Hand-over after the visit to a consumer toy brand. They sell under their own name and have everything made under contract.

They want a radio-controlled four-wing flapping bird with a hand transmitter, for children from eight, flown in a sports hall or a calm garden. Their last flying toy came back too often, so every bird must be run before it is closed up.

**The bird**
- Two controls: how hard it flaps, and left or right. With hands off it should fly steadily.
- Span up to 300 mm, length up to 225 mm, mass up to 16 g.
- Electrical rating: 3.7 V, 2 W in flight, 0.13 h of flying per charge.
- Full again within 30 minutes from a USB-A port (5 V, 0.5 A). It must refuse to charge when its battery is below 0 or above 45 °C.
- It will hit faces and walls: soft front, and EN 71-1 applies.

**The transmitter**
- Up to 130 × 80 × 40 mm, for small hands.
- Runs on ordinary AA cells (LR6, up to 14.5 × 50.5 mm). The battery cover opens only with a tool, and no loose fastener may result.
- Licence-free 2.4 GHz band, 20 m reach, no aerial sticking out of either unit.

**The set**
- Bird, transmitter with cells and charging lead: up to 220 g.
- 100,000 sets a year.
- Factory price no more than 9 US dollars a set, without the AA cells.

**The maker** is a contract toy moulder with hand assembly lines. Its cutting dies take no sheet thinner than 0.05 mm, and they cannot crease.

## Design

Mass and energy come first. I aim at 15 g, a weight of 0.15 N, to keep something in hand under 16 g. Flying takes 2 W × 0.13 h = 0.26 Wh. A 70 mAh lithium pouch cell at 3.7 V holds just that and weighs 2.1 g, but emptied in under eight minutes and cut off before it is flat, it gives less. With four fifths usable it takes 0.26 / (3.7 × 0.8) = 0.088 Ah, so I take a 100 mAh cell of 3 g. A still larger cell would fly longer but eats the mass margin. Charging at 0.27 A is 2.7 times its capacity per hour, so I buy a fast-charge type rated for five.

**Four wings, two rockers**

Four separate wing hinges would need four driven arms. Instead, each of two rockers on one pin carries the lower spar of one side and the upper spar of the other. They swing against each other, so their torques on the body largely cancel. One shared crank would lean its two links differently and put the sides out of step, so I use two counter-rotating cranks, geared together.

The crank throw is 1.2 mm and the link meets the rocker 7.75 mm from the hub. Each rocker swings 2 × asin(1.2 / 7.75), about 18°, and the gap between the wings on a side runs from about 5° to 40°. I estimate 13 mN m peak per rocker at 15 beats a second, mostly inertia, still to be measured. About 3 of these come from the soft caps on the spar tips: 2 × 0.05 g × (140 mm)² × 1,380 rad/s² = 2.7 mN m, and a little for the longer rods that carry them. With a 7.5 mm lever that is 1.73 N per link, and the two cranks together need at most 2 × 1.73 × 1.2 = 4.2 mN m. A 2 mm throw would raise both the swing and the crank's lever: 4.2 × (2 / 1.2)² = 11.7 mN m.

A 6 × 15 mm coreless motor must then turn at about 20,000 rpm. The reduction is 40/8 × 36/8 = 22.5. With a quarter lost in the gears, 0.36 mN m at the motor gives 6 mN m at the cranks, 1.4 times the need. One stage would want a 180-tooth wheel, 54 mm across at module 0.3, in a body 32 mm wide.

The short throw has a price. The clearances of crank, stud, link pin and hub add up to at least 0.25 mm of a 2.4 mm stroke. I hold the steel pins to 0.05 mm of play and grease them.

**Holding the hub against the links**

At the drive's peak of 12 mN m each link pulls 5 N at mid-throw. Both links lie in front of the rockers. If the 1.2 mm hub pin stood out from the frame alone, 10 N × 8.7 mm would give about 510 MPa and 0.11 mm of give. So a front stay takes the pin's other end. Even with all 10 N at the middle of the 8.3 mm span, the stress is then about 120 MPa. The stay also carries the compound gear's axle and a bar that keeps the links on their studs. It is pressed on two dowels, which keeps glue away from the bearings.

Frame, stay, rockers, links and compound gear are moulded nylon; the crank gears are acetal. At 100,000 sets moulds pay, but the price aim keeps side cores out of the drive. So each spar socket in a rocker is three 2 mm saddles, open alternately to the rear and the front. The crank pin sits a quarter tooth pitch off a tooth, and one crank gear mould serves both sides. Pins are headed from stainless wire.

**Wings that a die can cut**

The spars are 0.8 mm carbon rod. At the 5 N link pull a rocker sees 37 mN m, half per spar: 18.7 N mm / 0.050 mm³ = about 370 MPa, a quarter of the 1,500 or so that pultruded carbon bears once. A wing blocked near the end of the throw is pulled harder, and beating tires the rod at its socket; both must still be worked out. Two polyester films run from tip to tip. They have no ribs, so they can twist and push air back. The die sets 0.05 mm: 34,000 mm² × 0.05 mm × 1.38 g/cm³ is 2.3 g for the pair. Film of 0.02 mm would save 1.4 g and twist more easily. Tape holds each film to its spars, and two pegs hold the root. The upper film's root is creased over a warm rod.

A bare rod end can injure an eye. Pressed against a face, the rod bows aside at 20 × 2,600 N mm² / (129 mm)² = about 3 N, and on its 0.5 mm² that is 6 N/mm². So each spar ends in a 4 mm ball of soft rubber, which spreads the push over 12.6 mm²: 0.24 N/mm². A fast hit pushes harder for a moment. The ball's sleeve is glued to the last 5 mm of the rod, which stands out beyond the film for it. If a child pulls with 50 N, the glue sees 50 / (π × 0.8 × 5) = 4 N/mm². Glued rubber may bear little more, yet EN 71-1 pulls parts over 6 mm with 90 N, and the cap is 7 mm long. That makes 7.2 N/mm² on the glue and up to 36 in the thin sleeve, more than EPDM bears. So the sleeve must become longer and thicker, and this hold has to be proven by pulling.

**Steering and balance**

A geared servo of 1.5 g would be a tenth of the bird and cost more than a coil and a magnet. The rudder is about 460 mm² with its centre 7.5 mm behind the hinge. At an assumed 2.5 m/s the air presses 3.75 Pa, so it needs up to 0.013 mN m; the coil gives 0.03. Horns stop it at 30° each way and the air stream centres it.

Tailplane, fin and rudder are die-cut foam sheet, and a 1.2 mm carbon spine carries them. The tailplane stands 14.5° trailing edge up and has two slit tabs for trimming. The cell goes into the head to balance the tail.

**A body that survives walls**

A 0.5 mm plastic shell over roughly 80 cm² of skin weighs some 4 g. Two bead-foam halves come to under 2 g and bounce, so I take expanded polypropylene at 60 g/l, with a hollow rubber beak. Air enters at the openings in the crown, passes the motor and leaves by a vent in the keel. Damp, warm nylon loosens its grip, so a bead of epoxy in the motor sleeve's slit backs up the press fit.

One board in the belly holds radio, motor switch, rudder bridge, charger, button and socket. With the charger there, the lead is a plain bought USB cable. The charger reads a thermistor on the cell. Leads from the head pass the gears in a slit duct of the frame. An enamelled pair runs along the fin to the coil. The aerial is 31 mm of wire inside the body.

**The transmitter**

Two cells would need a step-up converter; four give 6 V to a simple regulator. They weigh 92 g. A slider holds the throttle where the thumb leaves it. One rocking key over two tactile switches steers, cheaper than a pair of sticks. The ABS case closes with four screws. The cover's screw has a 2 mm thread beyond a 1.4 mm waist, in a 1.7 mm hole, so it stays with the cover.

**Assembly**

The left crank's axle and the compound gear go into the frame first, then the crank gears with the right axle, the pins, rockers, links, stay and motor, and last spine, pegs and tail. Motor, lamp, coil and last the cell are soldered to the board in a jig, and the bird is run there, still without its wings. All of it is laid into one foam half and the other is glued on. Beak, lower film, spars, the lower tapes, upper film, the upper tapes, the caps of the pegs and last the soft caps of the spars follow. The glued body saves mass, but neither gears nor cell can be replaced. In the transmitter only the AA cells need service.

**Check**

Span is 285 mm of 300 over the spar caps and length 201 mm of 225: met. The bird's mass is an estimated 15.1 g, with 3 g of cell and 0.2 g of spar caps, so the 16 g must be confirmed on the scales. It can hold only with 60 g/l foam; 150 g/l in body and tail would bring about 18.8 g, and miss. The set comes to an estimated 187 g of 220: met. The cell gives 3.7 V: met. It can supply 2 W, which is 0.54 A; that flight needs no more is to be tested. For the 0.13 h, four fifths of 100 mAh at 3.7 V give 0.296 Wh against the 0.26 needed, 14% to spare: to be tested. Charging 100 mAh at 0.27 A, of the port's 0.5 A, takes at least 22 minutes, and an estimated 27 with the slower finish, close to the 30 allowed: to be tested. The temperature lock-out is provided and to be tested.

The transmitter measures 115 × 72 × 34 mm over its pads and key, within 130 × 80 × 40: met; small hands have yet to try it. Cells of 14.5 × 50.5 mm fit, as the bay gives each 14.8 mm of width and 14.7 of depth and leaves 5 mm for the spring: met. The cover needs a screwdriver, and its screw's 2 mm thread can't pass the 1.7 mm hole: met. Both aerials lie inside: met. Their 31 mm suits 2.4 GHz; that the radios keep to the band's licence-free limits is to be measured. The front is soft: the head is foam with a rubber beak, and the spars end in soft rubber balls. These must stay on in a crash and when a child pulls at them, as a lost one bares a rod that can injure an eye. That is to be tested with the stronger sleeve, and the bird can't be released before it is proven. The 20 m reach and EN 71-1 are to be tested. Both controls are provided: met. Each bird is run before it is closed: met, though that run tests the drive without the load of the wings; the jig needs dummy wings for that.

Steady flight is to be tested and is my main worry. I estimate the balance point 24 mm behind the hub and the neutral point between 26 and 35 mm. That may leave as little as 2 mm, which is marginal; heavier foam moves the balance back to about 29. Glides must find the neutral point before release, and if it lies too far forward the tailplane must grow. The film's stiffness is also untried in flight, and so is how far the spars whip with their caps. The price is not costed; the drive's moulds without side cores, shared crank gear, coil rudder, plain lead and key switches serve it. Part prices and the hand time for 100,000 sets a year must be worked out before moulds are ordered.

design.py (build123d, millimetres) builds the pieces and their assembly, and ends with product, the parts list, where each made piece names the folder of its shop programs. Its other words: bodies: what moves as one, the first standing still; joins: how the copies of a body hold; joints: a tree, each at 0 in the pose drawn; flexible: thin and springy; stops: copies that meet at the end of a range; loops: pins that close a linkage; couples: gears, screws, belts and cables; followers: pushed along until they touch; cables: drawn only; order: each copy with the way it comes from, and how far; show: about six seconds of the product at work; stands: false if it is held, hung or bolted down; beside: lies by the product; slings: cloth or cord fast to two bodies; in_place: wound, tied or threaded where it sits; yearly: how many are made in a year; spec: the ratings, loads, sizes and flows of such a product; turn: leaves its place by turning; drives: what moves each axis; tolerances: datums, sizes and fits that matter, by piece. Part 1 of 3:

FILE: design.py
"""Four-wing radio-controlled flapping bird, its hand transmitter and its charging lead."""
import functools
import itertools
import math

from build123d import *


# ---------------------------------------------------------------- the bird
# It is drawn about the middle of its wing hub: x toward the tail, y to its right, z up.
HUB_HEIGHT, CLIMB = 180, 22

# Skin. A row is one section: ridge x, z; keel x, z; how far down its widest line lies; half width there; fullness (0.55 is an ellipse).
BEAK_BASE = (-31, -18, -23.6, -27.6, 0.37, 4.9, 0.5)
BEAK_ROWS = [BEAK_BASE, (-32.2, -22.5, -27, -29, 0.42, 3.7, 0.5), (-32.8, -26.5, -29.6, -30, 0.47, 2.4, 0.5), (-32.9, -29.3, -31.5, -30.7, 0.52, 1.2, 0.5)]
HEAD_ROWS = [BEAK_BASE, (-28.2, -11.8, -19.5, -26.7, 0.38, 7.9, 0.55), (-23.3, -6.8, -15.5, -26.8, 0.38, 10.7, 0.59), (-17, -4.2, -11.6, -27.8, 0.38, 13.2, 0.63),
             (-8, -3.8, -7.7, -29.3, 0.39, 15.2, 0.67), (2, -3.8, -4.2, -30.8, 0.4, 16, 0.69), (12, -3.4, -0.7, -32.6, 0.4, 15.7, 0.67)]
TRUNK_ROWS = [(10, -4.1, -2, -31.3, 0.34, 14, 0.53), (18, -3.7, 10, -35.2, 0.32, 14.2, 0.53), (26, -3.4, 22, -36.7, 0.31, 14.3, 0.54), (37, -2.9, 36, -35.1, 0.32, 13.7, 0.55),
              (50, -2.3, 50, -30.7, 0.33, 12.1, 0.56), (63, -1.7, 63, -25, 0.35, 9.8, 0.56), (76, -1.1, 76, -18.2, 0.38, 7, 0.56), (87, -0.7, 87, -12, 0.42, 4.8, 0.56)]
ROOM_ROWS = [(-11, -7, -10, -24.4, 0.25, 9.6, 0.48), (-4, -6.9, -5, -26.8, 0.25, 11.8, 0.54), (4, -6.9, 1, -29.2, 0.27, 11.4, 0.5), (14, -7, 10, -31.8, 0.28, 10.8, 0.52),
             (25, -6.7, 22, -33.5, 0.27, 11, 0.55), (37, -6, 36, -31.9, 0.28, 10.6, 0.55), (50, -5.4, 49.5, -27.5, 0.3, 8.9, 0.56), (62, -4.9, 61.5, -22.3, 0.3, 6.8, 0.55),
             (72, -4.4, 71.5, -17.1, 0.3, 4.6, 0.55)]  # leaves about 3 of foam, and a solid nose round the cell
FOAM_DRAFT, SHUT_OFF, GLUE_GAP = 1.5, 3.5, 0.06  # where a mould's core shuts on its cavity, the draft is larger
CHEEK_R = 1  # the cheeks round off into the step at the neck
EYE_AT, EYE_BALL_R = (-28.8, 38.5, -18.6), 29.8  # the ball that hollows the eye's socket
BEAK_HOLLOW, SPIGOT, SPIGOT_L = 0.8, 0.78, 1.8  # the beak is a soft cap on a spigot of the nose; both as parts of its outer size
LINK_SLOT, MAST_SLOT = (-5.7, 3.3, 9.4), (2, 9.6, 2.4)  # openings in the crown: from x, to x, half width
VENT = (24, 33, 1.5)  # opening in the keel: the air that comes in at the crown passes the motor and leaves here
FOAM_RIB, CRADLE_X, CRADLE_TOP, ROOF_RIB_Z = 3.4, 11, -24.4, -11.8  # ribs under the motor and round the spine
WIRE_WAY, WIRE_NOTCH_L = 1.6, 5  # under the spine, for the rudder's leads

# Gear train. Its pieces are drawn with X to the bird's right, Y up and Z toward the tail, and keep their station along Z.
MODULE, PRESSURE_ANGLE, BACKLASH = 0.3, 20, 0.08  # the backlash comes off the wheels' teeth
PINION_TEETH, WHEEL_TEETH, CRANK_TEETH = 8, 40, 36  # 22.5 to 1
PINION_SHIFT, PINION_ADDENDUM = 0.35, 0.95
CRANK_Y, CRANK_Z, CRANK_R, STUD_D = MODULE * CRANK_TEETH / 2, -14, 1.2, 1.6
COMPOUND_ANGLE, COMPOUND_WAY_IN = -55, -105  # from the left crank; where the gear is slid in from
PIN_D, AXLE_D, PIN_HEAD, PIN_HEAD_H = 1, 1.2, 0.6, 0.45  # hard-drawn wire; a head is so much wider than its shank
HUB_PIN_L, COMPOUND_AXLE_L, AXLE_L, LINK_PIN_L, SHORT_PIN_L = 13.5, 16.9, 9, 4.5, 3.2
KNURL_L = 1.8  # each pin holds by a fine knurl, which stands 0.03 over its diameter and is drawn plain
BEARING_PLAY, RUN_PLAY, END_PLAY = 0.05, 0.1, 0.15  # on the diameter of the wing drive's greased pins; of the moulded studs and the rudder's pins; at each end
PRESS, PINION_PRESS = 0.02, 0.01  # under a shank, in plastic and in brass
PRESS_LIMITS = (-0.055, 0.01)  # on the diameter of the moulded press seats and of the stay's dowels, so that every one grips
PRESS_BORE, RUN_BORE, AXLE_SEAT, AXLE_BORE = PIN_D - PRESS, PIN_D + RUN_PLAY, AXLE_D - PRESS, AXLE_D + BEARING_PLAY
STAY_Z, STAY_W, LINK_Z, LINK_L, EYE_R = (-4.2, -3.1), 2.2, (-4, -3), 12, 1.35
STAY_FOOT, DOWEL_D, DOWEL_L, DOWEL_PRESS, GUARD_T = (3.5, -21.9), 1.2, 2.5, 0.08, 1.2  # the stay is dowelled to two posts of the frame
GATE_GROOVE_W, GATE_GROOVE_DEPTH = 1.2, 0.4  # in the stay's guard, for the gate mark on the end of each crank's stud
CRANK_FRONT, CRANK_FACE, CRANK_BACK, HUB_R = -2.9, (-2.6, -1.2), 0.2, 1.5  # the teeth lie close behind the link
LIGHTENING_D, LIGHTENING_R = 1.8, 3.1  # holes in the crank gear, which also take the timing jig
NECK_R, WHEEL_FACE, PINION_FACE = 1.7, (7.8, 8.8), (6.9, 9.3)
BUSH_Z, REAR_PLATE, YOKE_RIB_Z, FRAME_WALL, WEB_TOP = (0.35, 6.55), (9.4, 10.4), 12.8, 1, -3.5
SIDE_WALLS, SIDE_WALL_FRONT = [(-9.3, -8.3, -19, -14.2), (5.2, 6.2, -20.8, -15.05)], 2.5  # they pass the wheel on both sides: from X, to X, from Y, to Y
YOKE_TOP, YOKE_LOW, YOKE_NECK = -17.3, -19.9, (-3, 1.6)
DUCT, DUCT_D, DUCT_BORE, DUCT_Z, SLIT = (6.3, -22.1), 3.4, 2.2, (STAY_Z[1], REAR_PLATE[1]), 1.2  # it carries the leads from the head past the gears
MAST_W, STEM_Z = 1.6, (5.2, 9.3)
SLEEVE_L, SLEEVE_WALL, SLEEVE_PRESS = 7.5, 0.8, 0.05
MOTOR_D, MOTOR_L, MOTOR_SHAFT, MOTOR_E, MOTOR_NOSE = 6, 15, 0.8, 4.5, 2.2  # coreless motor 6 x 15
ROCKER_ARM, ROCKER_R, ROCKER_HUB_L, ROCKER_WEB = 11.5, 1.2, 2.9, 1.8
ROCKER_PIN = (7.3, -2.6)  # along the lower spar and below it
SPINE_D, SPINE_Z, SPINE_X, SPINE_SLEEVE = 1.2, -8.6, (4.1, 104.1), 2.7  # its rear end is the tail boom

# Wings
SPAR_D, SPAR_ROOT, SPAR_L, SPAR_X, SPAR_BORE = 0.8, 5.5, 135, 1.5, 0.92
TIP_BALL_D, TIP_SLEEVE_D, TIP_SLEEVE_L = 4, 2, 5  # soft cap on each spar's tip, just beyond the film
UPPER_ANGLE = 29  # of the upper spars when the lower ones are level
FILM_T = 0.05
TAPE_T = 0.03  # stock gauge
FILM_ROOT_R = 1.4  # the upper film is creased along its root, where it could also just drape
WING_EDGE = [(135, 8.5), (131, 21), (118, 36), (98.5, 50.5), (78, 62.5), (55, 73.5), (28, 83), (1.5, 88)]  # trailing edge: span, chord
HUB_NOTCH = [(12.5, 3), (10, 8), (5, 10.2)]  # the films are cut back round the rockers
TAPE_L, TAPE_LEG, TAPE_SLOPE, TAPE_BEND_R = 121, 4.5, 20, 0.5
PEG_X, PEG_D, PEG_HOLE, PEG_POST, PEG_TOP, PEG_SLEEVE_L = (14.2, 77), 1.1, 1.2, 2, 2.3, 2.8
CAP_L, CAP_W, CAP_H, CAP_Z = 4.4, 2.3, 1.2, 1.2

# Tail
FIN_T, TAIL_T = 3, 1.5
TAIL_ROOT, INCIDENCE, HALVING = (85, -6.5), 14.5, 28  # the two slots meet this far behind the root
TAIL_EDGE = [(2.4, 10), (11.5, 19.5), (27.5, 30), (44.5, 40), (60, 47.2), (68.5, 49.8), (75, 46.5), (78.5, 38), (79.5, 25.5), (78, 12.5)]
TAIL_NOTCH = (56, 3)
TRIM_SLITS, TRIM_SLIT_L, TRIM_SLIT_W = (20, 40), 9, 0.15  # the trim tab lies between the two slits
FIN_FRONT, FIN_BACK = TRUNK_ROWS[-1][0], 145
FIN_TOP = [(FIN_FRONT, -1.4), (100, 2), (112, 5.5), (126, 11.2), (136, 16.3), (FIN_BACK, 21.2)]
FIN_KEEL = [(156, -8.2), (153, -12.9), (148.5, -16.4), (143.4, -17.3), (136.3, -16.4), (128.5, -13.8), (124, -15), (118, -16.2), (111.5, -14.8), (105.7, -16.2),
            (99.5, -17.2), (92.4, -15.4), (85, -17), (80, -17)]
FIN_HEEL, FIN_BELLY = (FIN_BACK, -5.8), [(80, -16.1), (FIN_FRONT, -12.1)]  # its front lies against the belly
RUDDER_EDGE = [(148, 22.3), (165.5, 29), (168.4, 23), (158, -7.2), (146.8, -4.6)]
RUDDER_X, RUDDER_Z, RUDDER_THROW, RUDDER_NOTCH = 149.5, 8, 30, (152.5, 5.6)  # the notch: to x, half height
COIL_D, COIL_BORE, COIL_L, RING_WALL, RING_FORK, RING_FORK_H, FORK_T = 7, 5.4, 2.4, 0.7, 4.5, 5, 0.7
LUG_Z, LUG_T, CARRIER_R, CARRIER_FORK, CARRIER_FORK_H = 3.6, 0.9, 1.2, 6.5, 5
HORN_Y, HORN_T = 2.6, 0.8  # the horns meet the holder's rim at full throw
MAGNET_D, MAGNET_L, MAGNET_AHEAD = 3, 2, 1.6

# Electrics of the bird
CELL_SIZE, CELL_GUARD, CELL_SWELL = (15, 12, 8.5), 1.5, 0.6  # pouch cell 851215 with its protection board and thermistor
CELL_AT, CELL_TILT = (-14.59, 0, -16.34), 38  # in the head, where it balances the tail
LAMP_AT, LAMP_LEADS = (1, 0, 6.85), 3  # from the middle of the cell, above which it lies
LED_D, LED_FLANGE_D, LED_FLANGE_H, LED_H, LED_PITCH = 3, 3.8, 1, 5.2, 2.54  # T-1 lamp
RX_AT, RX_TILT, RX_T, RX_LEDGE = (43, 0, -23.6), 15, 0.8, 6.3  # its parts face the belly
RX_OUTLINE = [(-17, -7), (3, -7), (18, -4), (18, 4), (3, 7), (-17, 7)]
RX_PADS = {"cell -": (-15.6, 5), "cell +": (-15.6, 3.2), "motor +": (-15.6, 1), "motor -": (-15.6, -0.8), "lamp -": (-15.6, -3.2), "lamp +": (-15.6, -5),
           "coil a": (16.6, 0.9), "coil b": (16.6, 2.7), "aerial": (2.3, -5.4), "thermistor": (3.5, -3.3)}
WIRE_HOLE, RX_BACKING = 0.7, (4.5, 11)  # a rib of foam backs the board where button and plug are pushed
BUTTON_X, BUTTON_W, BUTTON_BODY_H, BUTTON_D, BUTTON_H, CLICK = 6, 4.5, 2.6, 2.4, 8.5, 0.25  # the button stands out of the belly
BUTTON_SPAN, BUTTON_LEGS = 6.1, 3
CHARGER_ROOM = (4.5, 8.5, 5.8)  # in the belly, for the charger chip: from x, to x, half width
SOCKET_X, SOCKET_D, SOCKET_H, SOCKET_BORE, SOCKET_PINS = 12.6, 3.8, 6.5, 2.1, 2.4  # for a 2.0 x 0.6 barrel plug

# ---------------------------------------------------------------- the transmitter
# It is drawn about the middle of its parting: X along it, Y away from the user, Z out of its face.
TX_AT, TX_TILT, TX_TURN = (68, 0, 39.5), 60, -5
TX_L, TX_W, TX_CORNER, WALL, DRAFT = 115, 70, 9, 2, 1.5
FACE_Z, BAND_Z, BAND_Y, FRONT_EDGE_R = 9, 9.6, 26, 3.5
PAD_Z, PAD_BULGE, PAD_FOOT, PAD_TOP = 11, 0.8, ((15.2, 17.4), (25.5, 37)), ((13.7, 21), (22, 37))
BACK_Z, GRIP_Z, GRIP_X, BACK_EDGE_R, GRIP_STEP_R = -18.7, -21, (36, 38.5), 2.4, 2
LIP_H, LIP_GAP = 1.4, 0.25
CASE_SCREWS = [(sx * 49, sy * 26.5) for sx in (-1, 1) for sy in (-1, 1)]
SCREW_D, SCREW_PILOT, SCREW_CLEAR, SCREW_HEAD, BOSS_D, WELL_D, WELL_FLOOR = 2, 1.6, 2.3, 3.8, 4.2, 4.6, 2
CASE_SCREW_L, SHORT_SCREW_L = 8, 6
KEY_AT, KEY_PITCH, KEY_D, KEY_WAIST, KEY_TOP, KEY_GAP = (-37, 1), 14, 12, 7.8, 13.2, 0.35
KEY_DOME_R, KEY_DOME_H, KEY_BLEND_R, KEY_NECK_R, KEY_EDGE_R = 12, 1.9, 1.2, 1.2, 0.8  # each pad is a dome that blends into the waist
KEY_WALL, KEY_FLANGE, KEY_LIFT, KEY_ROCK, KEY_PLUNGER_D, TRUNNION_R, TRUNNION_Y = 1.2, 1, 0.8, 2, 2.4, 0.8, (5.8, 7.6)
KEY_FLOAT = 0.4  # the key may ride up so far on its two switches, so that no tolerance holds one pressed
RIM_W, RIM_H = 1.2, 0.6  # raised edge round the key, the slot and the lamps
TX_LAMPS, TX_LAMP_Z = [(KEY_AT[0] + side * 6.8, -14) for side in (-1, 1)], 5.6
SLIDER_AT, THROTTLE, SLOT_W, KNOB_D, KNOB_H, KNOB_RIBS, KNOB_RIB_PITCH = (35, -6), 15, 8.2, 15, 2.2, 7, 1.6
WEDGE_X, WEDGE_L, WEDGE_W, MARK_DEPTH = 8.6, 19, (0.6, 2.6), 0.3  # sunk wedges that the throttle is read by
ARROW_Y, ARROW_L, ARROW_W = 10, 2, 0.6
STRIP_W, STRIP_L, STRIP_T, STEM_D, STEM_H = 11, 40, 1.2, 3.2, 3.4
POT_SIZE, POT_LEVER, POT_LEVER_TOP, POT_PINS = (6, 35, 4.5), (1.2, 3), 5.2, [(-1.5, -16), (1.5, -16), (0, 16)]
POT_TRAVEL = 20  # more than the knob's, so that the case takes the thumb's force at both ends
PCB_Z, PCB_T = 0.2, 1.2
MAIN_BOARD, MAIN_SCREWS = (24, 53, -22, 22), [(47, -17.5), (47, 17.5)]
KEY_BOARD, KEY_SCREWS = (-52, -21, -18, 17), [(KEY_AT[0], 13), (KEY_AT[0], -10.2)]
BOARD_RIB_X, BOARD_RIB_L, KEY_RIB_X, KEY_RIB_Y = 29.8, 16, -48, 13  # ribs that back the boards under the thumbs
RIBBON_X, RIBBON_Y = (-23.2, 26.5), [1 + 1.6 * k for k in range(-2, 3)]
SUPPLY_PADS, TX_AERIAL = {"plus": (26.5, -16.5), "minus": (26.5, -19.5)}, (51, -7.8)
TACT_W, TACT_BODY_H, TACT_H, TACT_BUTTON, TACT_SPAN, TACT_PY = 6, 3.5, 5, 3.5, 9, 4.5  # tactile switch 6 x 6 x 5
SWITCH_AT, SWITCH_SIZE, SWITCH_LEVER, SWITCH_LEVER_L, SWITCH_THROW = (-46, 0), (5.8, 10.6, 5), 3, 7, 3  # slide switch SS12F15
SWITCH_FLANGE_L, SWITCH_FLANGE_T, SWITCH_HOLES, SWITCH_DISH = 19.5, 0.5, 15, (11, 1.2)  # its lever ends flush, in a dish for the finger
AA_D, AA_L, AA_PITCH = 14.3, 50.3, 14.8  # IEC LR6
AA_X = [AA_PITCH * (k - 1.5) for k in range(4)]
BAY_FLOOR, BAY_DRAFT, DOOR_T, DOOR_LEDGE, DOOR_GAP = (-2.5, -1), 0.5, 1.5, 1, 0.15
CONTACT_T, CONTACT_W, CONTACT_H, CONTACT_SLOT, TAG_W, TAG_L = 0.3, 10.2, 12.2, 0.5, 3.2, 4.8
PIP_D, PIP_H, BARB, BARB_Y = 2, 0.7, 0.25, (7.5, 10.5)  # a pip reaches the cell's plus pole or centres the spring; barbs bite into the slot
SPRING_D, SPRING_WIRE, SPRING_COILS, SPRING_FREE, SPRING_FITTED = 5, 0.5, 4, 9.2, 5.2  # 5 to 7 N on the shortest and the longest cell
DOOR_SCREW, DOOR_EAR_R, DOOR_TAB_W, DOOR_TAB_L, RIB_T, RIB_H, RIB_L = (0, 30.6), 2.2, 8, 1.6, 1.2, 2.6, 34
DOOR_SCREW_L, WAIST_D, WAIST_L, CAPTIVE_HOLE = 10, 1.4, 5.5, 1.7  # the screw's thread is wider than the door's hole, so it stays with the door
SCOOP_X, SCOOP_W, SCOOP_DEPTH = (4.5, 12.5), 2, 2.2  # for a finger nail, on each side of the door's ear
CELL_MARK, POLE_MARK, POLE_MARK_Y = (7, 26), (4, 1), 19  # a cell's outline and its poles are sunk in the floor of each trough

# ---------------------------------------------------------------- the charging lead
# It lies on the floor, and is drawn from the front of its USB plug's grip: x along the plug toward the cable, z up.
LEAD_AT, LEAD_TURN, LEAD_D = (-174, -59), 23, 1.9
USB_SHELL, USB_SHEET, USB_WINDOW, USB_WINDOW_AT = (12, 12, 4.5), 0.3, (2, 2.5), (6, 3)  # USB Standard-A plug
USB_GRIP, USB_RELIEF = (29, 16, 8), (4, 6)
BARREL_D, BARREL_BORE, BARREL_L = 2, 0.6, 6.2  # 2.0 x 0.6 barrel plug
ELBOW_AT, ELBOW_TURN, ELBOW_D, ELBOW_L = (15, 21), -42, 7.5, 7.7
RELIEF_D, RELIEF_L, RELIEF_RIBS, RELIEF_PITCH = 6.5, 15, 4, 2.2
LEAD_COILS = [(43, -3, 3.4), (55, -13, 1), (57, -25, 1), (36, -28, 1), (19, -29, 1), (13, -22, 1), (21, -16, 1), (35, -20, 1), (50, -25, 3), (54, -18, 3), (43, -9, 3), (31, -7, 3),
              (23, -15, 3), (30, -22, 4), (44, -27, 5), (52, -20, 5), (49, -11, 5), (41, -5, 1), (32, 3, 1)]

# ---------------------------------------------------------------- sizes that follow
sin, cos, tan = (lambda a, f=f: f(math.radians(a)) for f in (math.sin, math.cos, math.tan))


def polar(radius, angle, about=(0, 0)):
    return about[0] + radius * cos(angle), about[1] + radius * sin(angle)


def bearing(a, b):
    return math.degrees(math.atan2(b[1] - a[1], b[0] - a[0]))


def corner(a, b, from_a, from_b):
    """The angle at a in the triangle on a and b whose third corner lies at these distances."""
    base = math.dist(a, b)
    return math.degrees(math.acos((from_a**2 + base**2 - from_b**2) / (2 * from_a * base)))


def meshed(phase, teeth, centre, other_teeth, other_centre):
    """Where a tooth of the other gear points when one of this gear points at phase."""
    line = bearing(centre, other_centre)
    return line + 180 - (phase - line) * teeth / other_teeth + 180 / other_teeth


LEFT_CRANK, RIGHT_CRANK = (-CRANK_Y, CRANK_Z), (CRANK_Y, CRANK_Z)
COMPOUND = polar(MODULE * ((CRANK_TEETH + PINION_TEETH) / 2 + PINION_SHIFT), COMPOUND_ANGLE, LEFT_CRANK)
MOTOR_CENTRES = MODULE * ((WHEEL_TEETH + PINION_TEETH) / 2 + PINION_SHIFT)
MOTOR = (0, COMPOUND[1] - math.sqrt(MOTOR_CENTRES**2 - COMPOUND[0] ** 2))
TOOTH_OFFSET = 90 / CRANK_TEETH  # a quarter pitch between crank pin and tooth lets one mould serve both sides
CRANK_ANGLE = bearing(RIGHT_CRANK, ROCKER_PIN) - corner(RIGHT_CRANK, ROCKER_PIN, CRANK_R, LINK_L)
CRANK_PIN = polar(CRANK_R, CRANK_ANGLE, RIGHT_CRANK)
COMPOUND_PHASE = meshed(180 - CRANK_ANGLE + TOOTH_OFFSET, CRANK_TEETH, LEFT_CRANK, PINION_TEETH, COMPOUND)
PINION_PHASE = meshed(COMPOUND_PHASE, WHEEL_TEETH, COMPOUND, PINION_TEETH, MOTOR)
COMPOUND_ENDS = (STAY_Z[1] + END_PLAY, WHEEL_FACE[1] + 0.2)
SPINE_SOCKET, POST_BACK = (0, SPINE_Z), STAY_Z[1] + DOWEL_L + 0.5
LINK_PIN_TIP = LINK_Z[0] - END_PLAY + LINK_PIN_L
SLEEVE_R = MOTOR_D / 2 + SLEEVE_WALL
FILM_ROOT_Z = (SPAR_D / 2 + FILM_T + FILM_ROOT_R) / cos(UPPER_ANGLE)  # centre of the upper film's fold
PEG_SHOULDER = -SPAR_D / 2 - FILM_T
WIRE_WAY_Z = SPINE_Z - (SPINE_D + WIRE_WAY) / 2
COIL_X = FIN_BACK + RING_WALL
PCB_TOP, FACE_UNDER, BACK_INSIDE = PCB_Z + PCB_T, FACE_Z - WALL, BACK_Z + WALL
TRUNNION_Z, KEY_UNDER = PCB_TOP + TRUNNION_R + 0.05, FACE_UNDER - KEY_LIFT - KEY_FLANGE
KEY_ENDS = [(side * KEY_PITCH / 2, 0) for side in (-1, 1)]
SLOT_AT = (SLIDER_AT[0], SLIDER_AT[1] + THROTTLE / 2)
BAY_X, BAY_Y = 2 * AA_PITCH, (AA_L + SPRING_FITTED + PIP_H) / 2 + CONTACT_T
AA_Z, DOOR_UNDER = BAY_FLOOR[0] - AA_D / 2 - 0.05, BACK_Z + DOOR_T
BRIDGES = [(-AA_PITCH, 1), (0, -1), (AA_PITCH, 1)]  # middle of each contact plate, and the end of the bay that it stands at
TERMINALS = [(AA_X[0], -1), (AA_X[3], -1)]
MINUS_ENDS = [1, -1, 1, -1]  # the end of the bay that each cell's spring stands at
TAB_Z = (BACK_INSIDE + 0.2, BACK_INSIDE + 1.4)
SWITCH_Z = GRIP_Z + SWITCH_LEVER_L
SWITCH_SCREWS = [(SWITCH_AT[0], SWITCH_AT[1] + side * SWITCH_HOLES / 2) for side in (-1, 1)]

BIRD = Pos(0, 0, HUB_HEIGHT) * Rot(0, CLIMB, 0)
GEARS = BIRD * Plane.YZ.location
TAILPLANE = Pos(TAIL_ROOT[0], 0, TAIL_ROOT[1]) * Rot(0, -INCIDENCE, 0)
RECEIVER = Pos(RX_AT) * Rot(0, -RX_TILT, 0) * Rot(180, 0, 0)
CELL = Pos(CELL_AT) * Rot(0, CELL_TILT, 0)
BEAK = Plane(((BEAK_BASE[0] + BEAK_BASE[2]) / 2, 0, (BEAK_BASE[1] + BEAK_BASE[3]) / 2), (0, 1, 0), (BEAK_BASE[3] - BEAK_BASE[1], 0, BEAK_BASE[0] - BEAK_BASE[2]))
TX = Pos(TX_AT) * Rot(0, 0, TX_TURN) * Rot(TX_TILT, 0, 0)
LEAD = Pos(LEAD_AT) * Rot(0, 0, LEAD_TURN)
USB_PLUG, BARREL_PLUG = LEAD * Pos(0, 0, USB_GRIP[2] / 2), LEAD * Pos(*ELBOW_AT, ELBOW_D / 2) * Rot(0, 0, ELBOW_TURN)
UP = (Align.CENTER, Align.CENTER, Align.MIN)


# ---------------------------------------------------------------- features that many pieces share
def prism(sketch, z0, z1, draft=0, mode=Mode.ADD):
    """Extrudes an outline drawn on XY from z0 to z1; it narrows by the draft on its way."""
    faces = [Pos(0, 0, z0) * (f if f.normal_at().Z * (z1 - z0) > 0 else -f) for f in sketch.faces()]
    return extrude(faces, amount=abs(z1 - z0), taper=draft, mode=mode)


def boss(d, z0, z1, at=(0, 0), draft=0, mode=Mode.ADD):
    """A round post or hole, d across at z0."""
    ends = [d / 2, d / 2 - abs(z1 - z0) * tan(draft)][:: 1 if z1 > z0 else -1]
    with Locations((*at, min(z0, z1))):
        return Cone(*ends, abs(z1 - z0), align=UP, mode=mode) if draft else Cylinder(d / 2, abs(z1 - z0), align=UP, mode=mode)


def across(d, y0, y1, z=0):
    """A pin or hole along Y."""
    return Solid.make_cylinder(d / 2, abs(y1 - y0), Plane((0, y0, z), z_dir=(0, y1 - y0, 0)))


def lead_in(d, z, way, at=(0, 0), size=0.15):
    """The chamfer at the mouth of a bore that runs from z toward way."""
    boss(d + 2 * size, z, z + way * size, at, 45, Mode.SUBTRACT)


def outline(points, radius=0):
    face = Face(Wire.make_polygon(points))
    face = face if face.normal_at().Z > 0 else Face(Wire.make_polygon(points[::-1]))
    return face.fillet_2d(radius, face.vertices()) if radius else face


def rectangle(x0, x1, y0, y1, radius=0):
    return outline([(x0, y0), (x1, y0), (x1, y1), (x0, y1)], radius)


def oblong(a, b, width):
    """A bar with round ends from a to b."""
    with BuildSketch() as bar:
        with Locations(Pos((a[0] + b[0]) / 2, (a[1] + b[1]) / 2) * Rot(0, 0, bearing(a, b))):
            SlotCenterToCenter(math.dist(a, b), width)
    return bar.sketch


def gear_outline(teeth, shift=0, addendum=1, backlash=BACKLASH, phase=0):
    """Involute teeth, the first pointing at phase."""
    pitch = MODULE * teeth / 2
    base, tip, root = pitch * cos(PRESSURE_ANGLE), pitch + MODULE * (addendum + shift), pitch - MODULE * (1.25 - shift)
    involute = lambda r: math.degrees(math.tan(a := math.acos(min(base / r, 1))) - a)
    thick = MODULE * (math.pi / 2 + 2 * shift * tan(PRESSURE_ANGLE)) - backlash
    half = lambda r: math.degrees(thick / (2 * pitch)) + involute(pitch) - involute(r)
    radii, edges = (root, (root + tip) / 2, tip), []
    for k in range(teeth):
        a = phase + 360 * k / teeth
        edges += [Edge.make_three_point_arc(*(polar(r, a - half(r)) for r in radii)), Edge.make_line(polar(tip, a - half(tip)), polar(tip, a + half(tip))),
                  Edge.make_three_point_arc(*(polar(r, a + half(r)) for r in radii[::-1])), Edge.make_line(polar(root, a + half(root)), polar(root, a + 360 / teeth - half(root)))]
    return Face(Wire(edges))


# ---------------------------------------------------------------- body
def section(row, whole=False):
    """One section: the crown runs from the ridge to the widest line, and goes on smoothly as the flank to the keel."""
    xr, zr, xk, zk, crown, half, full = row
    flank, edges = 1 - crown, []
    for side in (1, -1)[: 1 + whole]:
        at = lambda y, down: Vector(xr + (xk - xr) * down, side * y * half, zr + (zk - zr) * down)
        edges += [Edge.make_bezier(at(0, 0), at(full, 0.06 * crown), at(1, (1 - full) * crown), at(1, crown)),
                  Edge.make_bezier(at(1, crown), at(1, crown + full * flank), at(full, 1 - 0.04 * flank), at(0, 1))]
    return Wire(edges if whole else [*edges, Edge.make_line((xk, 0, zk), (xr, 0, zr))])


def beak_form(size=1, whole=True):
    return Solid.make_loft([BEAK.to_local_coords(section(row, whole)) for row in BEAK_ROWS]).scale(size)


@functools.cache
def skin():
    """The right half of head and trunk; the head has a spigot for the beak and a socket for the eye, and ends in a step behind the cheeks."""
    with BuildPart() as half:
        add(Solid.make_loft([section(row) for row in HEAD_ROWS]))
        fillet(half.faces().sort_by(Axis.X)[-1].edges().filter_by(GeomType.LINE, reverse=True), CHEEK_R)
        add(Solid.make_loft([section(row) for row in TRUNK_ROWS]))
        add(BEAK.location * beak_form(SPIGOT, whole=False).split(Plane.XY.offset(SPIGOT_L), Keep.BOTTOM))
        with Locations(EYE_AT):
            Sphere(EYE_BALL_R, mode=Mode.SUBTRACT)
    return half.part


def from_seam(face, depth, draft=FOAM_DRAFT, frame=Location(), edge=0):
    """A pocket in the right half: a side outline (x, z), sunk from just before the seam."""
    with BuildPart() as pocket:
        prism(face, 0, -depth, draft)
        prism(face, 0, 1)
        if edge:
            fillet(pocket.edges().group_by(Axis.Z)[0], edge)
    return frame * Plane.XZ.location * pocket.part


def groove(d, start, way, length):
    """A round seat that lies in the seam."""
    return Solid.make_cylinder(d / 2, length, Plane(start, z_dir=way))


@functools.cache
def hollow():
    """All that the core forms in the right half: the room between its ribs, and the seats and openings along the seam."""
    deep, high, low = 14, 0, -40
    (lamp_x, _, lamp_z), (cell_l, cell_w, cell_t) = LAMP_AT, CELL_SIZE
    ribs = [(CRADLE_X, CRADLE_X + FOAM_RIB, low, CRADLE_TOP), (MAST_SLOT[1], MAST_SLOT[1] + FOAM_RIB, ROOF_RIB_Z, high)]
    level = RECEIVER * Rot(180, 0, 0)
    front, shoulder, back = (RX_OUTLINE[k][0] for k in (0, 1, 2))
    with BuildPart() as room:
        add(Solid.make_loft([section(row, whole=True) for row in ROOM_ROWS]))
        for rib in ribs:
            add(from_seam(rectangle(*rib), deep, -FOAM_DRAFT), mode=Mode.SUBTRACT)
        add(level * Solid.make_box(shoulder - front - 2, deep, 12, Plane((front + 1, RX_LEDGE, -9.5))), mode=Mode.SUBTRACT)  # ledge for the board
        add(from_seam(rectangle(*RX_BACKING, -RX_T / 2, FOAM_RIB), deep, -FOAM_DRAFT, level), mode=Mode.SUBTRACT)
        add(level * Solid.extrude(Pos(0, 0, GLUE_GAP) * Face(outline(RX_OUTLINE).outer_wire().offset_2d(GLUE_GAP, Kind.INTERSECTION)), (0, 0, -RX_T - 2 * GLUE_GAP)))
        add(from_seam(rectangle(BUTTON_X - 3.6, back - 3, -RX_T - 3.2, -RX_T / 2), 3.4, frame=level))  # room for the button's body
        add(from_seam(rectangle(*CHARGER_ROOM[:2], -RX_T - 1.7, -RX_T / 2), CHARGER_ROOM[2], frame=level))
        for x, d in ((BUTTON_X, BUTTON_D + 0.8), (SOCKET_X, SOCKET_D + 0.3)):
            add(level * groove(d, (x, 0, -RX_T), (0, 0, -1), 12))
        add(from_seam(rectangle(-cell_l / 2 - 0.1, cell_l / 2 + CELL_GUARD + 1, -cell_t / 2 - 0.1, cell_t / 2 + CELL_SWELL, 1), cell_w / 2 + 0.1, 0.5, CELL, 0.8))
        add(CELL * Plane.YZ.location * Solid.extrude(Pos(0, 0, lamp_x) * oblong((0, 0), (0, lamp_z), LED_D + 2 * GLUE_GAP).face(), (0, 0, -LED_H - 0.2)))  # seat of the lamp
        add(from_seam(rectangle(lamp_x - LED_FLANGE_H - 0.1, cell_l / 2, 0, lamp_z + LED_FLANGE_D / 2 + 0.2), cell_w / 2 - 0.2, frame=CELL))  # room for its flange and leads
        for x0, x1, half in (LINK_SLOT, MAST_SLOT):
            add(from_seam(rectangle(x0, x1, CRANK_Z, 2), half, SHUT_OFF))
        add(from_seam(rectangle(*VENT[:2], low, MOTOR[1]), VENT[2], SHUT_OFF))
        for (y, z), d, x0, x1 in ((RIGHT_CRANK, MODULE * (CRANK_TEETH + 2) + 1, LINK_Z[0] - 0.4, CRANK_BACK), (DUCT, DUCT_D + 0.1, DUCT_Z[0] - 1.5, CRADLE_X - 1)):
            add(Plane.YZ * Solid.extrude(Pos(0, 0, x0) * oblong((0, z), (y, z), d).face(), (0, 0, x1 - x0)))  # room for the crank gear and for the duct
        add(groove(2 * (SLEEVE_R + GLUE_GAP), (REAR_PLATE[0] - 0.5, 0, MOTOR[1]), (1, 0, 0), SLEEVE_L + 2))
        add(groove(SPINE_D + 2 * GLUE_GAP, (SPINE_X[0], 0, SPINE_Z), (1, 0, 0), SPINE_X[1] - SPINE_X[0]))
        for x in PEG_X:
            add(groove(SPINE_SLEEVE + 0.3, (x - PEG_SLEEVE_L / 2 - 0.2, 0, SPINE_Z), (1, 0, 0), PEG_SLEEVE_L + 0.4))
            add(groove(PEG_POST + 0.2, (x, 0, SPINE_Z), (0, 0, 1), 10))
        add(from_seam(rectangle(ROOM_ROWS[-1][0] - 3, FIN_FRONT + 1, WIRE_WAY_Z - WIRE_WAY / 2, SPINE_Z), 0.5))
    return room.part


@functools.cache
def make_body_right():
    with BuildPart() as half:
        add(skin())
        add(hollow(), mode=Mode.SUBTRACT)
    return half.part


def make_body_left():
    with BuildPart() as half:
        add(mirror(make_body_right(), Plane.XZ, mode=Mode.PRIVATE))
    return half.part


def make_beak():
    with BuildPart() as beak:
        add(beak_form())
        add(beak_form(BEAK_HOLLOW), mode=Mode.SUBTRACT)
    return beak.part


# ---------------------------------------------------------------- gear train
def duct_room():
    """The duct's bore, and the slit by which the leads are laid in and which the foam shuts."""
    (x, y), (front, back) = DUCT, DUCT_Z
    with BuildPart() as room:
        boss(DUCT_BORE, back, front, DUCT, 0.5)
        prism(rectangle(x, x + DUCT_D, y - SLIT / 2, y + SLIT / 2), back, front, 0.5)
    return room.part


def make_gear_frame():
    (front, back), (plate, face), thrust = BUSH_Z, REAR_PLATE, COMPOUND_ENDS[1] + END_PLAY
    (left, _, left_low, left_top), (_, right, _, _) = SIDE_WALLS
    yoke = [(left, YOKE_TOP), (right, YOKE_TOP), (right, YOKE_LOW), (YOKE_NECK[1], YOKE_LOW), (YOKE_NECK[1], MOTOR[1]), (YOKE_NECK[0], MOTOR[1]), (YOKE_NECK[0], YOKE_LOW - 1.3), (left, left_low)]
    with BuildPart() as frame:
        for a, b in itertools.combinations((LEFT_CRANK, RIGHT_CRANK, SPINE_SOCKET), 2):  # a deep triangle takes the links' pull from the bushes to the mast
            prism(oblong(a, b, FRAME_WALL), back, front, 0.5)
        for crank in (LEFT_CRANK, RIGHT_CRANK):
            boss(2 * HUB_R, back, front, crank, 0.5)
        boss(SPINE_SLEEVE, back, STAY_Z[1], SPINE_SOCKET, 0.5)  # the stay's upper post, and behind it the spine's socket
        boss(SPINE_SLEEVE, back, STEM_Z[1], SPINE_SOCKET)
        prism(rectangle(-MAST_W / 2 + 0.2, MAST_W / 2 - 0.2, SPINE_Z, WEB_TOP), back, STAY_Z[1], 0.5)
        prism(rectangle(-MAST_W / 2, MAST_W / 2, SPINE_Z, 0), *STEM_Z)  # mast
        boss(2 * HUB_R, *STEM_Z)  # stem for the hub pin
        prism(rectangle(left + 0.3, LEFT_CRANK[0], left_top - FRAME_WALL - 0.2, left_top - 0.2), back, SIDE_WALL_FRONT, 0.5)
        for x0, x1, y0, y1 in SIDE_WALLS:
            prism(rectangle(x0, x1, y0, y1), face, SIDE_WALL_FRONT, 0.5)
        prism(outline(yoke), plate, face)  # yoke for the compound gear and the motor
        prism(rectangle(left, right, YOKE_TOP - 1.3, YOKE_TOP), face, YOKE_RIB_Z, 0.5)
        prism(rectangle(COMPOUND[0] - 0.5, COMPOUND[0] + 0.5, MOTOR[1], COMPOUND[1]), face, YOKE_RIB_Z, 0.5)  # ties the axle's boss to the motor sleeve
        boss(2 * EYE_R, thrust, YOKE_RIB_Z, COMPOUND)
        boss(2 * SLEEVE_R, plate, face, MOTOR)
        boss(2 * SLEEVE_R, face, face + SLEEVE_L, MOTOR, 0.5)
        boss(DUCT_D, face, DUCT_Z[0], DUCT, 0.5)
        prism(oblong(STAY_FOOT, DUCT, 2 * EYE_R - 0.1), POST_BACK, STAY_Z[1], 0.5)  # the stay's lower post
        add(duct_room(), mode=Mode.SUBTRACT)
        for d, at, mouth, end in ((AXLE_BORE, LEFT_CRANK, back, front), (AXLE_BORE, RIGHT_CRANK, back, front),
                                  (AXLE_SEAT, (0, 0), STEM_Z[1], STEM_Z[0]), (PRESS_BORE, COMPOUND, YOKE_RIB_Z, thrust),  # these two pins are pressed in from behind, up to their heads
                                  (SPINE_D + 2 * GLUE_GAP, SPINE_SOCKET, STEM_Z[1], SPINE_X[0]),
                                  *((DOWEL_D - DOWEL_PRESS, at, STAY_Z[1], POST_BACK) for at in (SPINE_SOCKET, STAY_FOOT))):
            boss(d, mouth, end, at, mode=Mode.SUBTRACT)
            lead_in(d, mouth, math.copysign(1, end - mouth), at, 0.1)
        boss(MOTOR_D - SLEEVE_PRESS, face, face + SLEEVE_L, MOTOR, mode=Mode.SUBTRACT)  # seat of a 6 mm can, which the slit sleeve centres; it is glued along the slit
        lead_in(MOTOR_D - SLEEVE_PRESS, face + SLEEVE_L, -1, MOTOR, 0.25)
        prism(rectangle(-MOTOR_D, 0, MOTOR[1] - SLIT / 2, MOTOR[1] + SLIT / 2), face, face + SLEEVE_L, mode=Mode.SUBTRACT)
        boss(2 * NECK_R + 0.3, plate, face, MOTOR, mode=Mode.SUBTRACT)  # the pinion passes here
    return frame.part


def gate_grooves():
    """The path of each crank's stud across the guard; the land in its middle still bears on the link's eye."""
    with BuildPart() as grooves:
        with BuildSketch(Plane.XY.offset(STAY_Z[0])):
            with Locations(LEFT_CRANK, RIGHT_CRANK):
                Circle(CRANK_R + GATE_GROOVE_W / 2)
                Circle(CRANK_R - GATE_GROOVE_W / 2, mode=Mode.SUBTRACT)
        extrude(amount=-GATE_GROOVE_DEPTH)
    return grooves.part


def make_front_stay():
    """It is pressed home on the frame's two posts, and carries the front ends of the hub pin and the compound gear's axle."""
    front, back = STAY_Z
    with BuildPart() as stay:
        for a, b in itertools.pairwise(((0, 0), SPINE_SOCKET, COMPOUND, STAY_FOOT)):
            prism(oblong(a, b, STAY_W), front, back)
        prism(oblong((-CRANK_Y - CRANK_R, CRANK_Z), (CRANK_Y + CRANK_R, CRANK_Z), STAY_W), front, front - GUARD_T)  # keeps the links on their studs
        add(gate_grooves(), mode=Mode.SUBTRACT)
        for at in (SPINE_SOCKET, STAY_FOOT):
            boss(DOWEL_D, back, back + DOWEL_L, at)
        chamfer(stay.edges().group_by(Axis.Z)[-1], 0.15)
        for at, bore in (((0, 0), AXLE_SEAT), (COMPOUND, PRESS_BORE)):
            boss(2 * HUB_R, front, back, at)
            boss(bore, front, back, at, mode=Mode.SUBTRACT)
            lead_in(bore, back, -1, at, 0.1)
        boss(2 * HUB_R, front, front - 0.5, COMPOUND, 20)  # keeps the axle's tip off the cell
    return stay.part


def make_crank_gear():
    stud = (CRANK_R, 0)
    with BuildPart() as gear:
        prism(gear_outline(CRANK_TEETH, phase=TOOTH_OFFSET), *CRANK_FACE)
        boss(2 * HUB_R, CRANK_FACE[1], CRANK_BACK)
        prism(oblong((0, 0), stud, 2 * EYE_R), CRANK_FACE[0], CRANK_FRONT)
        boss(STUD_D, CRANK_FRONT, LINK_Z[0], stud)
        chamfer(gear.edges().group_by(Axis.Z)[0], 0.1)
        for angle in (60, 140, 220, 300):
            boss(LIGHTENING_D, *CRANK_FACE, polar(LIGHTENING_R, angle), mode=Mode.SUBTRACT)
        boss(AXLE_SEAT, CRANK_BACK, BUSH_Z[1] + END_PLAY - AXLE_L, mode=Mode.SUBTRACT)  # the axle stops on the floor of its bore
        lead_in(AXLE_SEAT, CRANK_BACK, -1)
    return gear.part


def make_compound_gear():
    (front, back), neck = COMPOUND_ENDS, CRANK_FACE[1] + 0.5
    with BuildPart() as gear:
        prism(gear_outline(WHEEL_TEETH), *WHEEL_FACE)
        boss(2 * NECK_R + 0.05, WHEEL_FACE[0], neck, draft=0.5)
        prism(gear_outline(PINION_TEETH, PINION_SHIFT, PINION_ADDENDUM, 0), front, neck)
        boss(2 * EYE_R, WHEEL_FACE[1], back)
        for k in range(5):
            boss(LIGHTENING_D + 0.4, *WHEEL_FACE, polar(LIGHTENING_R + 0.5, 72 * k), mode=Mode.SUBTRACT)
        boss(PIN_D + BEARING_PLAY, front, back, mode=Mode.SUBTRACT)
        lead_in(PIN_D + BEARING_PLAY, back, -1, size=0.1)
    return gear.part


def make_pinion():
    with BuildPart() as pinion:
        prism(gear_outline(PINION_TEETH, PINION_SHIFT, PINION_ADDENDUM, 0), *PINION_FACE)
        boss(MOTOR_SHAFT - PINION_PRESS, *PINION_FACE, mode=Mode.SUBTRACT)  # press fit for a 0.8 shaft
        lead_in(MOTOR_SHAFT - PINION_PRESS, PINION_FACE[1], -1)
    return pinion.part


def make_link():
    with BuildPart() as link:
        prism(oblong((0, 0), (LINK_L, 0), 1.5), *LINK_Z)
        for x, eye, bore in ((0, HUB_R, STUD_D + RUN_PLAY), (LINK_L, EYE_R, PIN_D + BEARING_PLAY)):
            boss(2 * eye, *LINK_Z, (x, 0))
            boss(bore, *LINK_Z, (x, 0), mode=Mode.SUBTRACT)
        lead_in(PIN_D + BEARING_PLAY, LINK_Z[0], 1, (LINK_L, 0), 0.1)
    return link.part


def rocker_arms(side):
    """Where the lower and the upper spar of a rocker point. side: -1 the front rocker, driven on the left; 1 the rear one."""
    return [Plane((0, 0, side * SPAR_X), (0, 0, 1), way) for way in ((side, 0, 0), (-side * cos(UPPER_ANGLE), sin(UPPER_ANGLE), 0))]

def rocker(side):
    z, pin = side * SPAR_X, (side * ROCKER_PIN[0], ROCKER_PIN[1])
    hub = (z - ROCKER_HUB_L / 2, z + ROCKER_HUB_L / 2 if side < 0 else STEM_Z[0] - END_PLAY)  # the rear rocker's hub is the longer, as its link pulls further off its plane
    back = max(z + ROCKER_R, LINK_PIN_TIP + 0.8)
    with BuildPart() as arm:
        for end in hub:
            boss(2 * HUB_R, z, end, draft=0.5)
        with Locations(*rocker_arms(side)):
            Cylinder(ROCKER_R, ROCKER_ARM, align=UP)
        prism(outline([(0, -0.5), (pin[0] + side, -0.5), (pin[0] + side, pin[1]), (pin[0], pin[1] - 0.8), (0, -HUB_R + 0.3)]), z - ROCKER_WEB / 2, z + ROCKER_WEB / 2)
        boss(2 * ROCKER_R, z, CRANK_FRONT, pin, 0.5)  # the rear rocker's boss reaches forward under the front one
        boss(2 * ROCKER_R, z, back, pin, 0.5)
        boss(AXLE_BORE, *hub, mode=Mode.SUBTRACT)
        boss(PRESS_BORE, CRANK_FRONT, LINK_PIN_TIP, pin, mode=Mode.SUBTRACT)  # the pin stops on the floor of its bore
        lead_in(AXLE_BORE, hub[1], -1, size=0.1)
        lead_in(PRESS_BORE, CRANK_FRONT, 1, pin)
        for plane in rocker_arms(side):
            for face in (-1, 1):
                add(plane * spar_saddles(face), mode=Mode.SUBTRACT)
    return arm.part


def spar_saddles(face):
    """The spar's socket is three saddles that open to the rear (1), the front (-1) and the rear again, so that the mould needs no side core."""
    step, mouth = (ROCKER_ARM - SPAR_ROOT) / 3, (face * 2 * ROCKER_R, 0)
    with BuildPart() as saddles:
        for k in (0, 2) if face > 0 else (1,):
            prism(oblong((0, 0), mouth, SPAR_BORE), SPAR_ROOT + k * step, SPAR_ROOT + (k + 1) * step)
        if face > 0:
            prism(oblong((0, 0), mouth, SPAR_BORE + 0.3), ROCKER_ARM, ROCKER_ARM - 0.15, 45)
    return saddles.part


def make_front_rocker():
    return rocker(-1)


def make_rear_rocker():
    return rocker(1)


def pin_profile(d, length):
    """Half the section of a headed pin; the head bears on z = 0 and the shank points to +z."""
    r, head = d / 2, (d + PIN_HEAD) / 2
    return [(0, -PIN_HEAD_H), (head - 0.2, -PIN_HEAD_H), (head, -PIN_HEAD_H + 0.2), (head, 0), (r, 0), (r, length - 0.2), (r - 0.1, length), (0, length)]


def headed_pin(d, length):
    with BuildPart() as pin:
        with BuildSketch(Plane.XZ):
            Polygon(*pin_profile(d, length), align=None)
        revolve(axis=Axis.Z)
    return pin.part


def make_hub_pin():
    return headed_pin(AXLE_D, HUB_PIN_L)


def make_compound_axle():
    return headed_pin(PIN_D, COMPOUND_AXLE_L)


def make_crank_axle():
    return headed_pin(AXLE_D, AXLE_L)


def make_link_pin():
    return headed_pin(PIN_D, LINK_PIN_L)


def make_short_pin():
    return headed_pin(PIN_D, SHORT_PIN_L)


def make_motor_can():
    with BuildPart() as can:
        boss(MOTOR_D, 0, -MOTOR_L)
        fillet(can.edges().group_by(Axis.Z)[-1], 0.4)
        boss(MOTOR_NOSE, 0, 0.5)
        boss(MOTOR_D - 1, -MOTOR_L, -MOTOR_L + 0.4, mode=Mode.SUBTRACT)  # the brush cap lies inside the rim
        boss(MOTOR_SHAFT + 0.06, 0.5, -MOTOR_L + 2.9, mode=Mode.SUBTRACT)
    return can.part


def make_motor_shaft():
    with BuildPart() as shaft:
        boss(MOTOR_SHAFT, MOTOR_E, -MOTOR_L + 3)
        chamfer(shaft.edges().group_by(Axis.Z)[-1], 0.1)
    return shaft.part


# ---------------------------------------------------------------- wings
def rod(d, length):
    with BuildPart() as bar:
        boss(d, 0, length)
        chamfer(bar.edges().filter_by(GeomType.CIRCLE), 0.1)
    return bar.part


def make_spar():
    return rod(SPAR_D, SPAR_L)


def make_spar_cap():
    """A soft ball round the spar's end, with a sleeve that is glued to the spar."""
    with BuildPart() as cap:
        boss(TIP_SLEEVE_D, 0, TIP_SLEEVE_L)
        with Locations((0, 0, TIP_SLEEVE_L)):
            Sphere(TIP_BALL_D / 2)
        boss(SPAR_BORE, 0, TIP_SLEEVE_L, mode=Mode.SUBTRACT)
    return cap.part


def make_spine():
    return rod(SPINE_D, SPINE_X[1] - SPINE_X[0])


def wing_outline(side, spar_x, root=0):
    """One wing in the flat, x along the chord: its leading edge lies on the middle of its spar."""
    at = lambda span, chord: (chord, side * span)
    edge, notch = [at(*p) for p in WING_EDGE], [at(*p) for p in HUB_NOTCH]
    with BuildSketch() as wing:
        with BuildLine():
            Spline(*edge)
            Polyline(edge[-1], at(root, WING_EDGE[-1][1]), at(root, HUB_NOTCH[-1][1]), notch[-1])
            Spline(*notch, tangents=[(1, 0), (0, -side)])
            Polyline(notch[0], at(HUB_NOTCH[0][0], spar_x), at(WING_EDGE[0][0], spar_x), edge[0])
        make_face()
    return wing.sketch


def make_upper_film():
    fold, under = (0, FILM_ROOT_Z), FILM_ROOT_R + FILM_T
    with BuildPart() as film:
        with BuildSketch(Plane.YZ.offset(HUB_NOTCH[-1][1])):  # the fold along the root
            with BuildLine():
                arcs = [CenterArc(fold, r, -90 - UPPER_ANGLE, 2 * UPPER_ANGLE) for r in (FILM_ROOT_R, under)]
                for end in (0, 1):
                    Line(arcs[0] @ end, arcs[1] @ end)
            make_face()
        extrude(amount=WING_EDGE[-1][1] - HUB_NOTCH[-1][1])
        for side in (-1, 1):
            wing = wing_outline(side, -side * SPAR_X, FILM_ROOT_Z * sin(UPPER_ANGLE))
            add(Rot(side * UPPER_ANGLE, 0, 0) * prism(wing, SPAR_D / 2, SPAR_D / 2 + FILM_T, mode=Mode.PRIVATE))
        for x in PEG_X:
            boss(PEG_HOLE, 0, PEG_TOP, (x, 0), mode=Mode.SUBTRACT)
    return film.part


def make_lower_film():
    with BuildPart() as film:
        for side in (-1, 1):
            prism(wing_outline(side, side * SPAR_X), PEG_SHOULDER, PEG_SHOULDER + FILM_T)
        for x in PEG_X:
            boss(PEG_HOLE, -1, 0, (x, 0), mode=Mode.SUBTRACT)
    return film.part


TAPE_R = SPAR_D / 2 + FILM_T
TAPE_RAMP = (SPAR_D / 2 + TAPE_R * cos(TAPE_SLOPE) - (TAPE_BEND_R + TAPE_T) * (1 - cos(TAPE_SLOPE))) / sin(TAPE_SLOPE)
TAPE_KNEE = polar(TAPE_BEND_R + TAPE_T, TAPE_SLOPE - 90, polar(TAPE_RAMP, TAPE_SLOPE, polar(TAPE_R, TAPE_SLOPE - 90)))  # centre of its second bend


def make_spar_tape():
    """Stuck on the film's outer face, led round the spar and stuck on the inner face."""
    with BuildPart() as tape:
        with BuildSketch():
            with BuildLine():
                ends = []
                for t in (0, TAPE_T):
                    wrap = CenterArc((0, 0), TAPE_R + t, 90, 180 + TAPE_SLOPE)
                    knee = CenterArc(TAPE_KNEE, TAPE_BEND_R + TAPE_T - t, 90, TAPE_SLOPE)
                    Line(wrap @ 1, knee @ 1)
                    ends.append([Line(p, (TAPE_LEG, p.Y)) @ 1 for p in (wrap @ 0, knee @ 0)])
                for pair in zip(*ends):
                    Line(*pair)
            make_face()
        extrude(amount=TAPE_L / 2, both=True)
    return tape.part


def make_wing_peg():
    """It stands on the spine and goes up through both films."""
    with BuildPart() as peg:
        add(across(PEG_POST, SPINE_Z, PEG_SHOULDER))
        add(across(PEG_D, PEG_SHOULDER, PEG_TOP))
        chamfer(peg.edges().group_by(Axis.Y)[-1], 0.15)
        boss(SPINE_SLEEVE, -PEG_SLEEVE_L / 2, PEG_SLEEVE_L / 2, (0, SPINE_Z))
        boss(SPINE_D + 2 * GLUE_GAP, -PEG_SLEEVE_L, PEG_SLEEVE_L, (0, SPINE_Z), mode=Mode.SUBTRACT)
        lead_in(SPINE_D + 2 * GLUE_GAP, -PEG_SLEEVE_L / 2, 1, (0, SPINE_Z))
    return peg.part


def make_wing_cap():
    with BuildPart() as cap:
        with BuildSketch():
            SlotOverall(CAP_L, CAP_W)
        extrude(amount=CAP_H)
        fillet(cap.edges().group_by(Axis.Z)[-1], 0.4)
        boss(PEG_D + 2 * GLUE_GAP, 0, CAP_H, mode=Mode.SUBTRACT)
        lead_in(PEG_D + 2 * GLUE_GAP, 0, 1)
    return cap.part


# ---------------------------------------------------------------- tail
def tailplane_outline():
    with BuildSketch() as tail:
        with BuildLine():
            Spline(*TAIL_EDGE)
            Polyline(TAIL_EDGE[-1], TAIL_NOTCH, (TAIL_NOTCH[0], 0), (HALVING, 0), (HALVING, FIN_T / 2), (TAIL_EDGE[0][0], FIN_T / 2), TAIL_EDGE[0])
        make_face()
        fillet(tail.vertices().sort_by_distance((*TAIL_EDGE[-1], 0))[0], 2)
        mirror(about=Plane.XZ)
    return tail.sketch


def trim_slits():
    back = max(x for x, _ in TAIL_EDGE)
    return [((back - TRIM_SLIT_L, side * y), (back + 1, side * y)) for y in TRIM_SLITS for side in (-1, 1)]


def make_tailplane():
    with BuildPart() as tail:
        prism(tailplane_outline(), -TAIL_T / 2, TAIL_T / 2)
        for (x0, y), (x1, _) in trim_slits():
            prism(rectangle(x0, x1, y - TRIM_SLIT_W / 2, y + TRIM_SLIT_W / 2), -TAIL_T, TAIL_T, mode=Mode.SUBTRACT)
    return tail.part


def make_fin():
    with BuildPart() as fin:
        with BuildSketch() as side:
            with BuildLine():
                Spline(*FIN_TOP)
                Polyline(FIN_TOP[-1], FIN_HEEL, FIN_KEEL[0])
                Spline(*FIN_KEEL)
                Polyline(FIN_KEEL[-1], *FIN_BELLY, FIN_TOP[0])
            make_face()
            fillet([side.vertices().sort_by_distance((*p, 0))[0] for p in (FIN_TOP[-1], FIN_KEEL[0], FIN_HEEL)], 0.8)
            with Locations(Pos(TAIL_ROOT) * Rot(0, 0, INCIDENCE) * Pos(HALVING, 0)):
                Rectangle(FIN_BACK, TAIL_T, align=(Align.MIN, Align.CENTER), mode=Mode.SUBTRACT)  # slot for the tailplane
            add(rectangle(FIN_FRONT - 1, SPINE_X[1], SPINE_Z - SPINE_D / 2 - GLUE_GAP, SPINE_Z + SPINE_D / 2 + GLUE_GAP), mode=Mode.SUBTRACT)  # slot for the boom
            add(rectangle(FIN_FRONT - 1, FIN_FRONT + WIRE_NOTCH_L, WIRE_WAY_Z - WIRE_WAY / 2, SPINE_Z), mode=Mode.SUBTRACT)
        extrude(amount=FIN_T / 2, both=True)
    return fin.part


def make_rudder():
    back, half = RUDDER_NOTCH
    with BuildPart() as rudder:
        with BuildSketch() as side:
            add(outline(RUDDER_EDGE))
            fillet([side.vertices().sort_by_distance((*p, 0))[0] for p in RUDDER_EDGE[1:3]], 3.5)
            fillet([side.vertices().sort_by_distance((*p, 0))[0] for p in (RUDDER_EDGE[0], *RUDDER_EDGE[3:])], 1)
            add(rectangle(FIN_BACK, back, RUDDER_Z - half, RUDDER_Z + half, 0.8), mode=Mode.SUBTRACT)  # room for the actuator
        extrude(amount=TAIL_T / 2, both=True)
    return rudder.part


def fork(gap, height, z0, z1, foot=0):
    """Two cheeks that take a foam sheet between them, with a lead-in at their tips; their roots are thicker by the foot."""
    tip = z1 - math.copysign(0.5, z1 - z0)
    for side in (-1, 1):
        inner, outer = side * gap / 2, side * (gap / 2 + FORK_T)
        cheek = outline([(inner, z0), (outer + side * foot, z0), (outer - side * 0.05, z1), (inner + side * 0.25, z1), (inner + side * 0.04, tip)])
        add(Solid.extrude(Plane.XZ.offset(-height / 2) * cheek, (0, -height, 0)))


def make_coil_holder():
    """Its floor stands on the fin's trailing edge, z = 0."""
    rim, pivot, outer = RING_WALL + COIL_L, RUDDER_X - FIN_BACK, COIL_D + 2 * RING_WALL
    with BuildPart() as holder:
        boss(outer, 0, rim, draft=0.5)
        fork(FIN_T, RING_FORK_H, 0, -RING_FORK, 0.9)
        for side in (-1, 1):
            lug = Plane.XZ.offset(-side * LUG_Z) * outline([(-1.5, 0), (1.5, 0), (EYE_R, pivot + 0.6), (0.6, pivot + EYE_R), (-0.6, pivot + EYE_R), (-EYE_R, pivot + 0.6)])
            add(Solid.extrude(lug, (0, side * LUG_T, 0)))
            add(across(RUN_BORE, side * LUG_Z, side * (LUG_Z + LUG_T), pivot), mode=Mode.SUBTRACT)
        boss(COIL_D + 2 * GLUE_GAP, RING_WALL, rim, mode=Mode.SUBTRACT)
        boss(FIN_T - 0.4, 0, RING_WALL, mode=Mode.SUBTRACT)
        prism(rectangle(-outer, -COIL_BORE / 2, -0.6, 0.6), RING_WALL, rim, mode=Mode.SUBTRACT)  # way out for the leads
    return holder.part


def make_coil():
    with BuildPart() as coil:
        boss(COIL_D, 0, COIL_L)
        boss(COIL_BORE, 0, COIL_L, mode=Mode.SUBTRACT)
        chamfer(coil.edges().filter_by(GeomType.CIRCLE), 0.15)
    return coil.part


CARRIER_Y = LUG_Z - END_PLAY
HORN_L = (RUDDER_X - COIL_X - COIL_L) / sin(RUDDER_THROW)
PIVOT_HEAD_Y = LUG_Z + LUG_T + END_PLAY
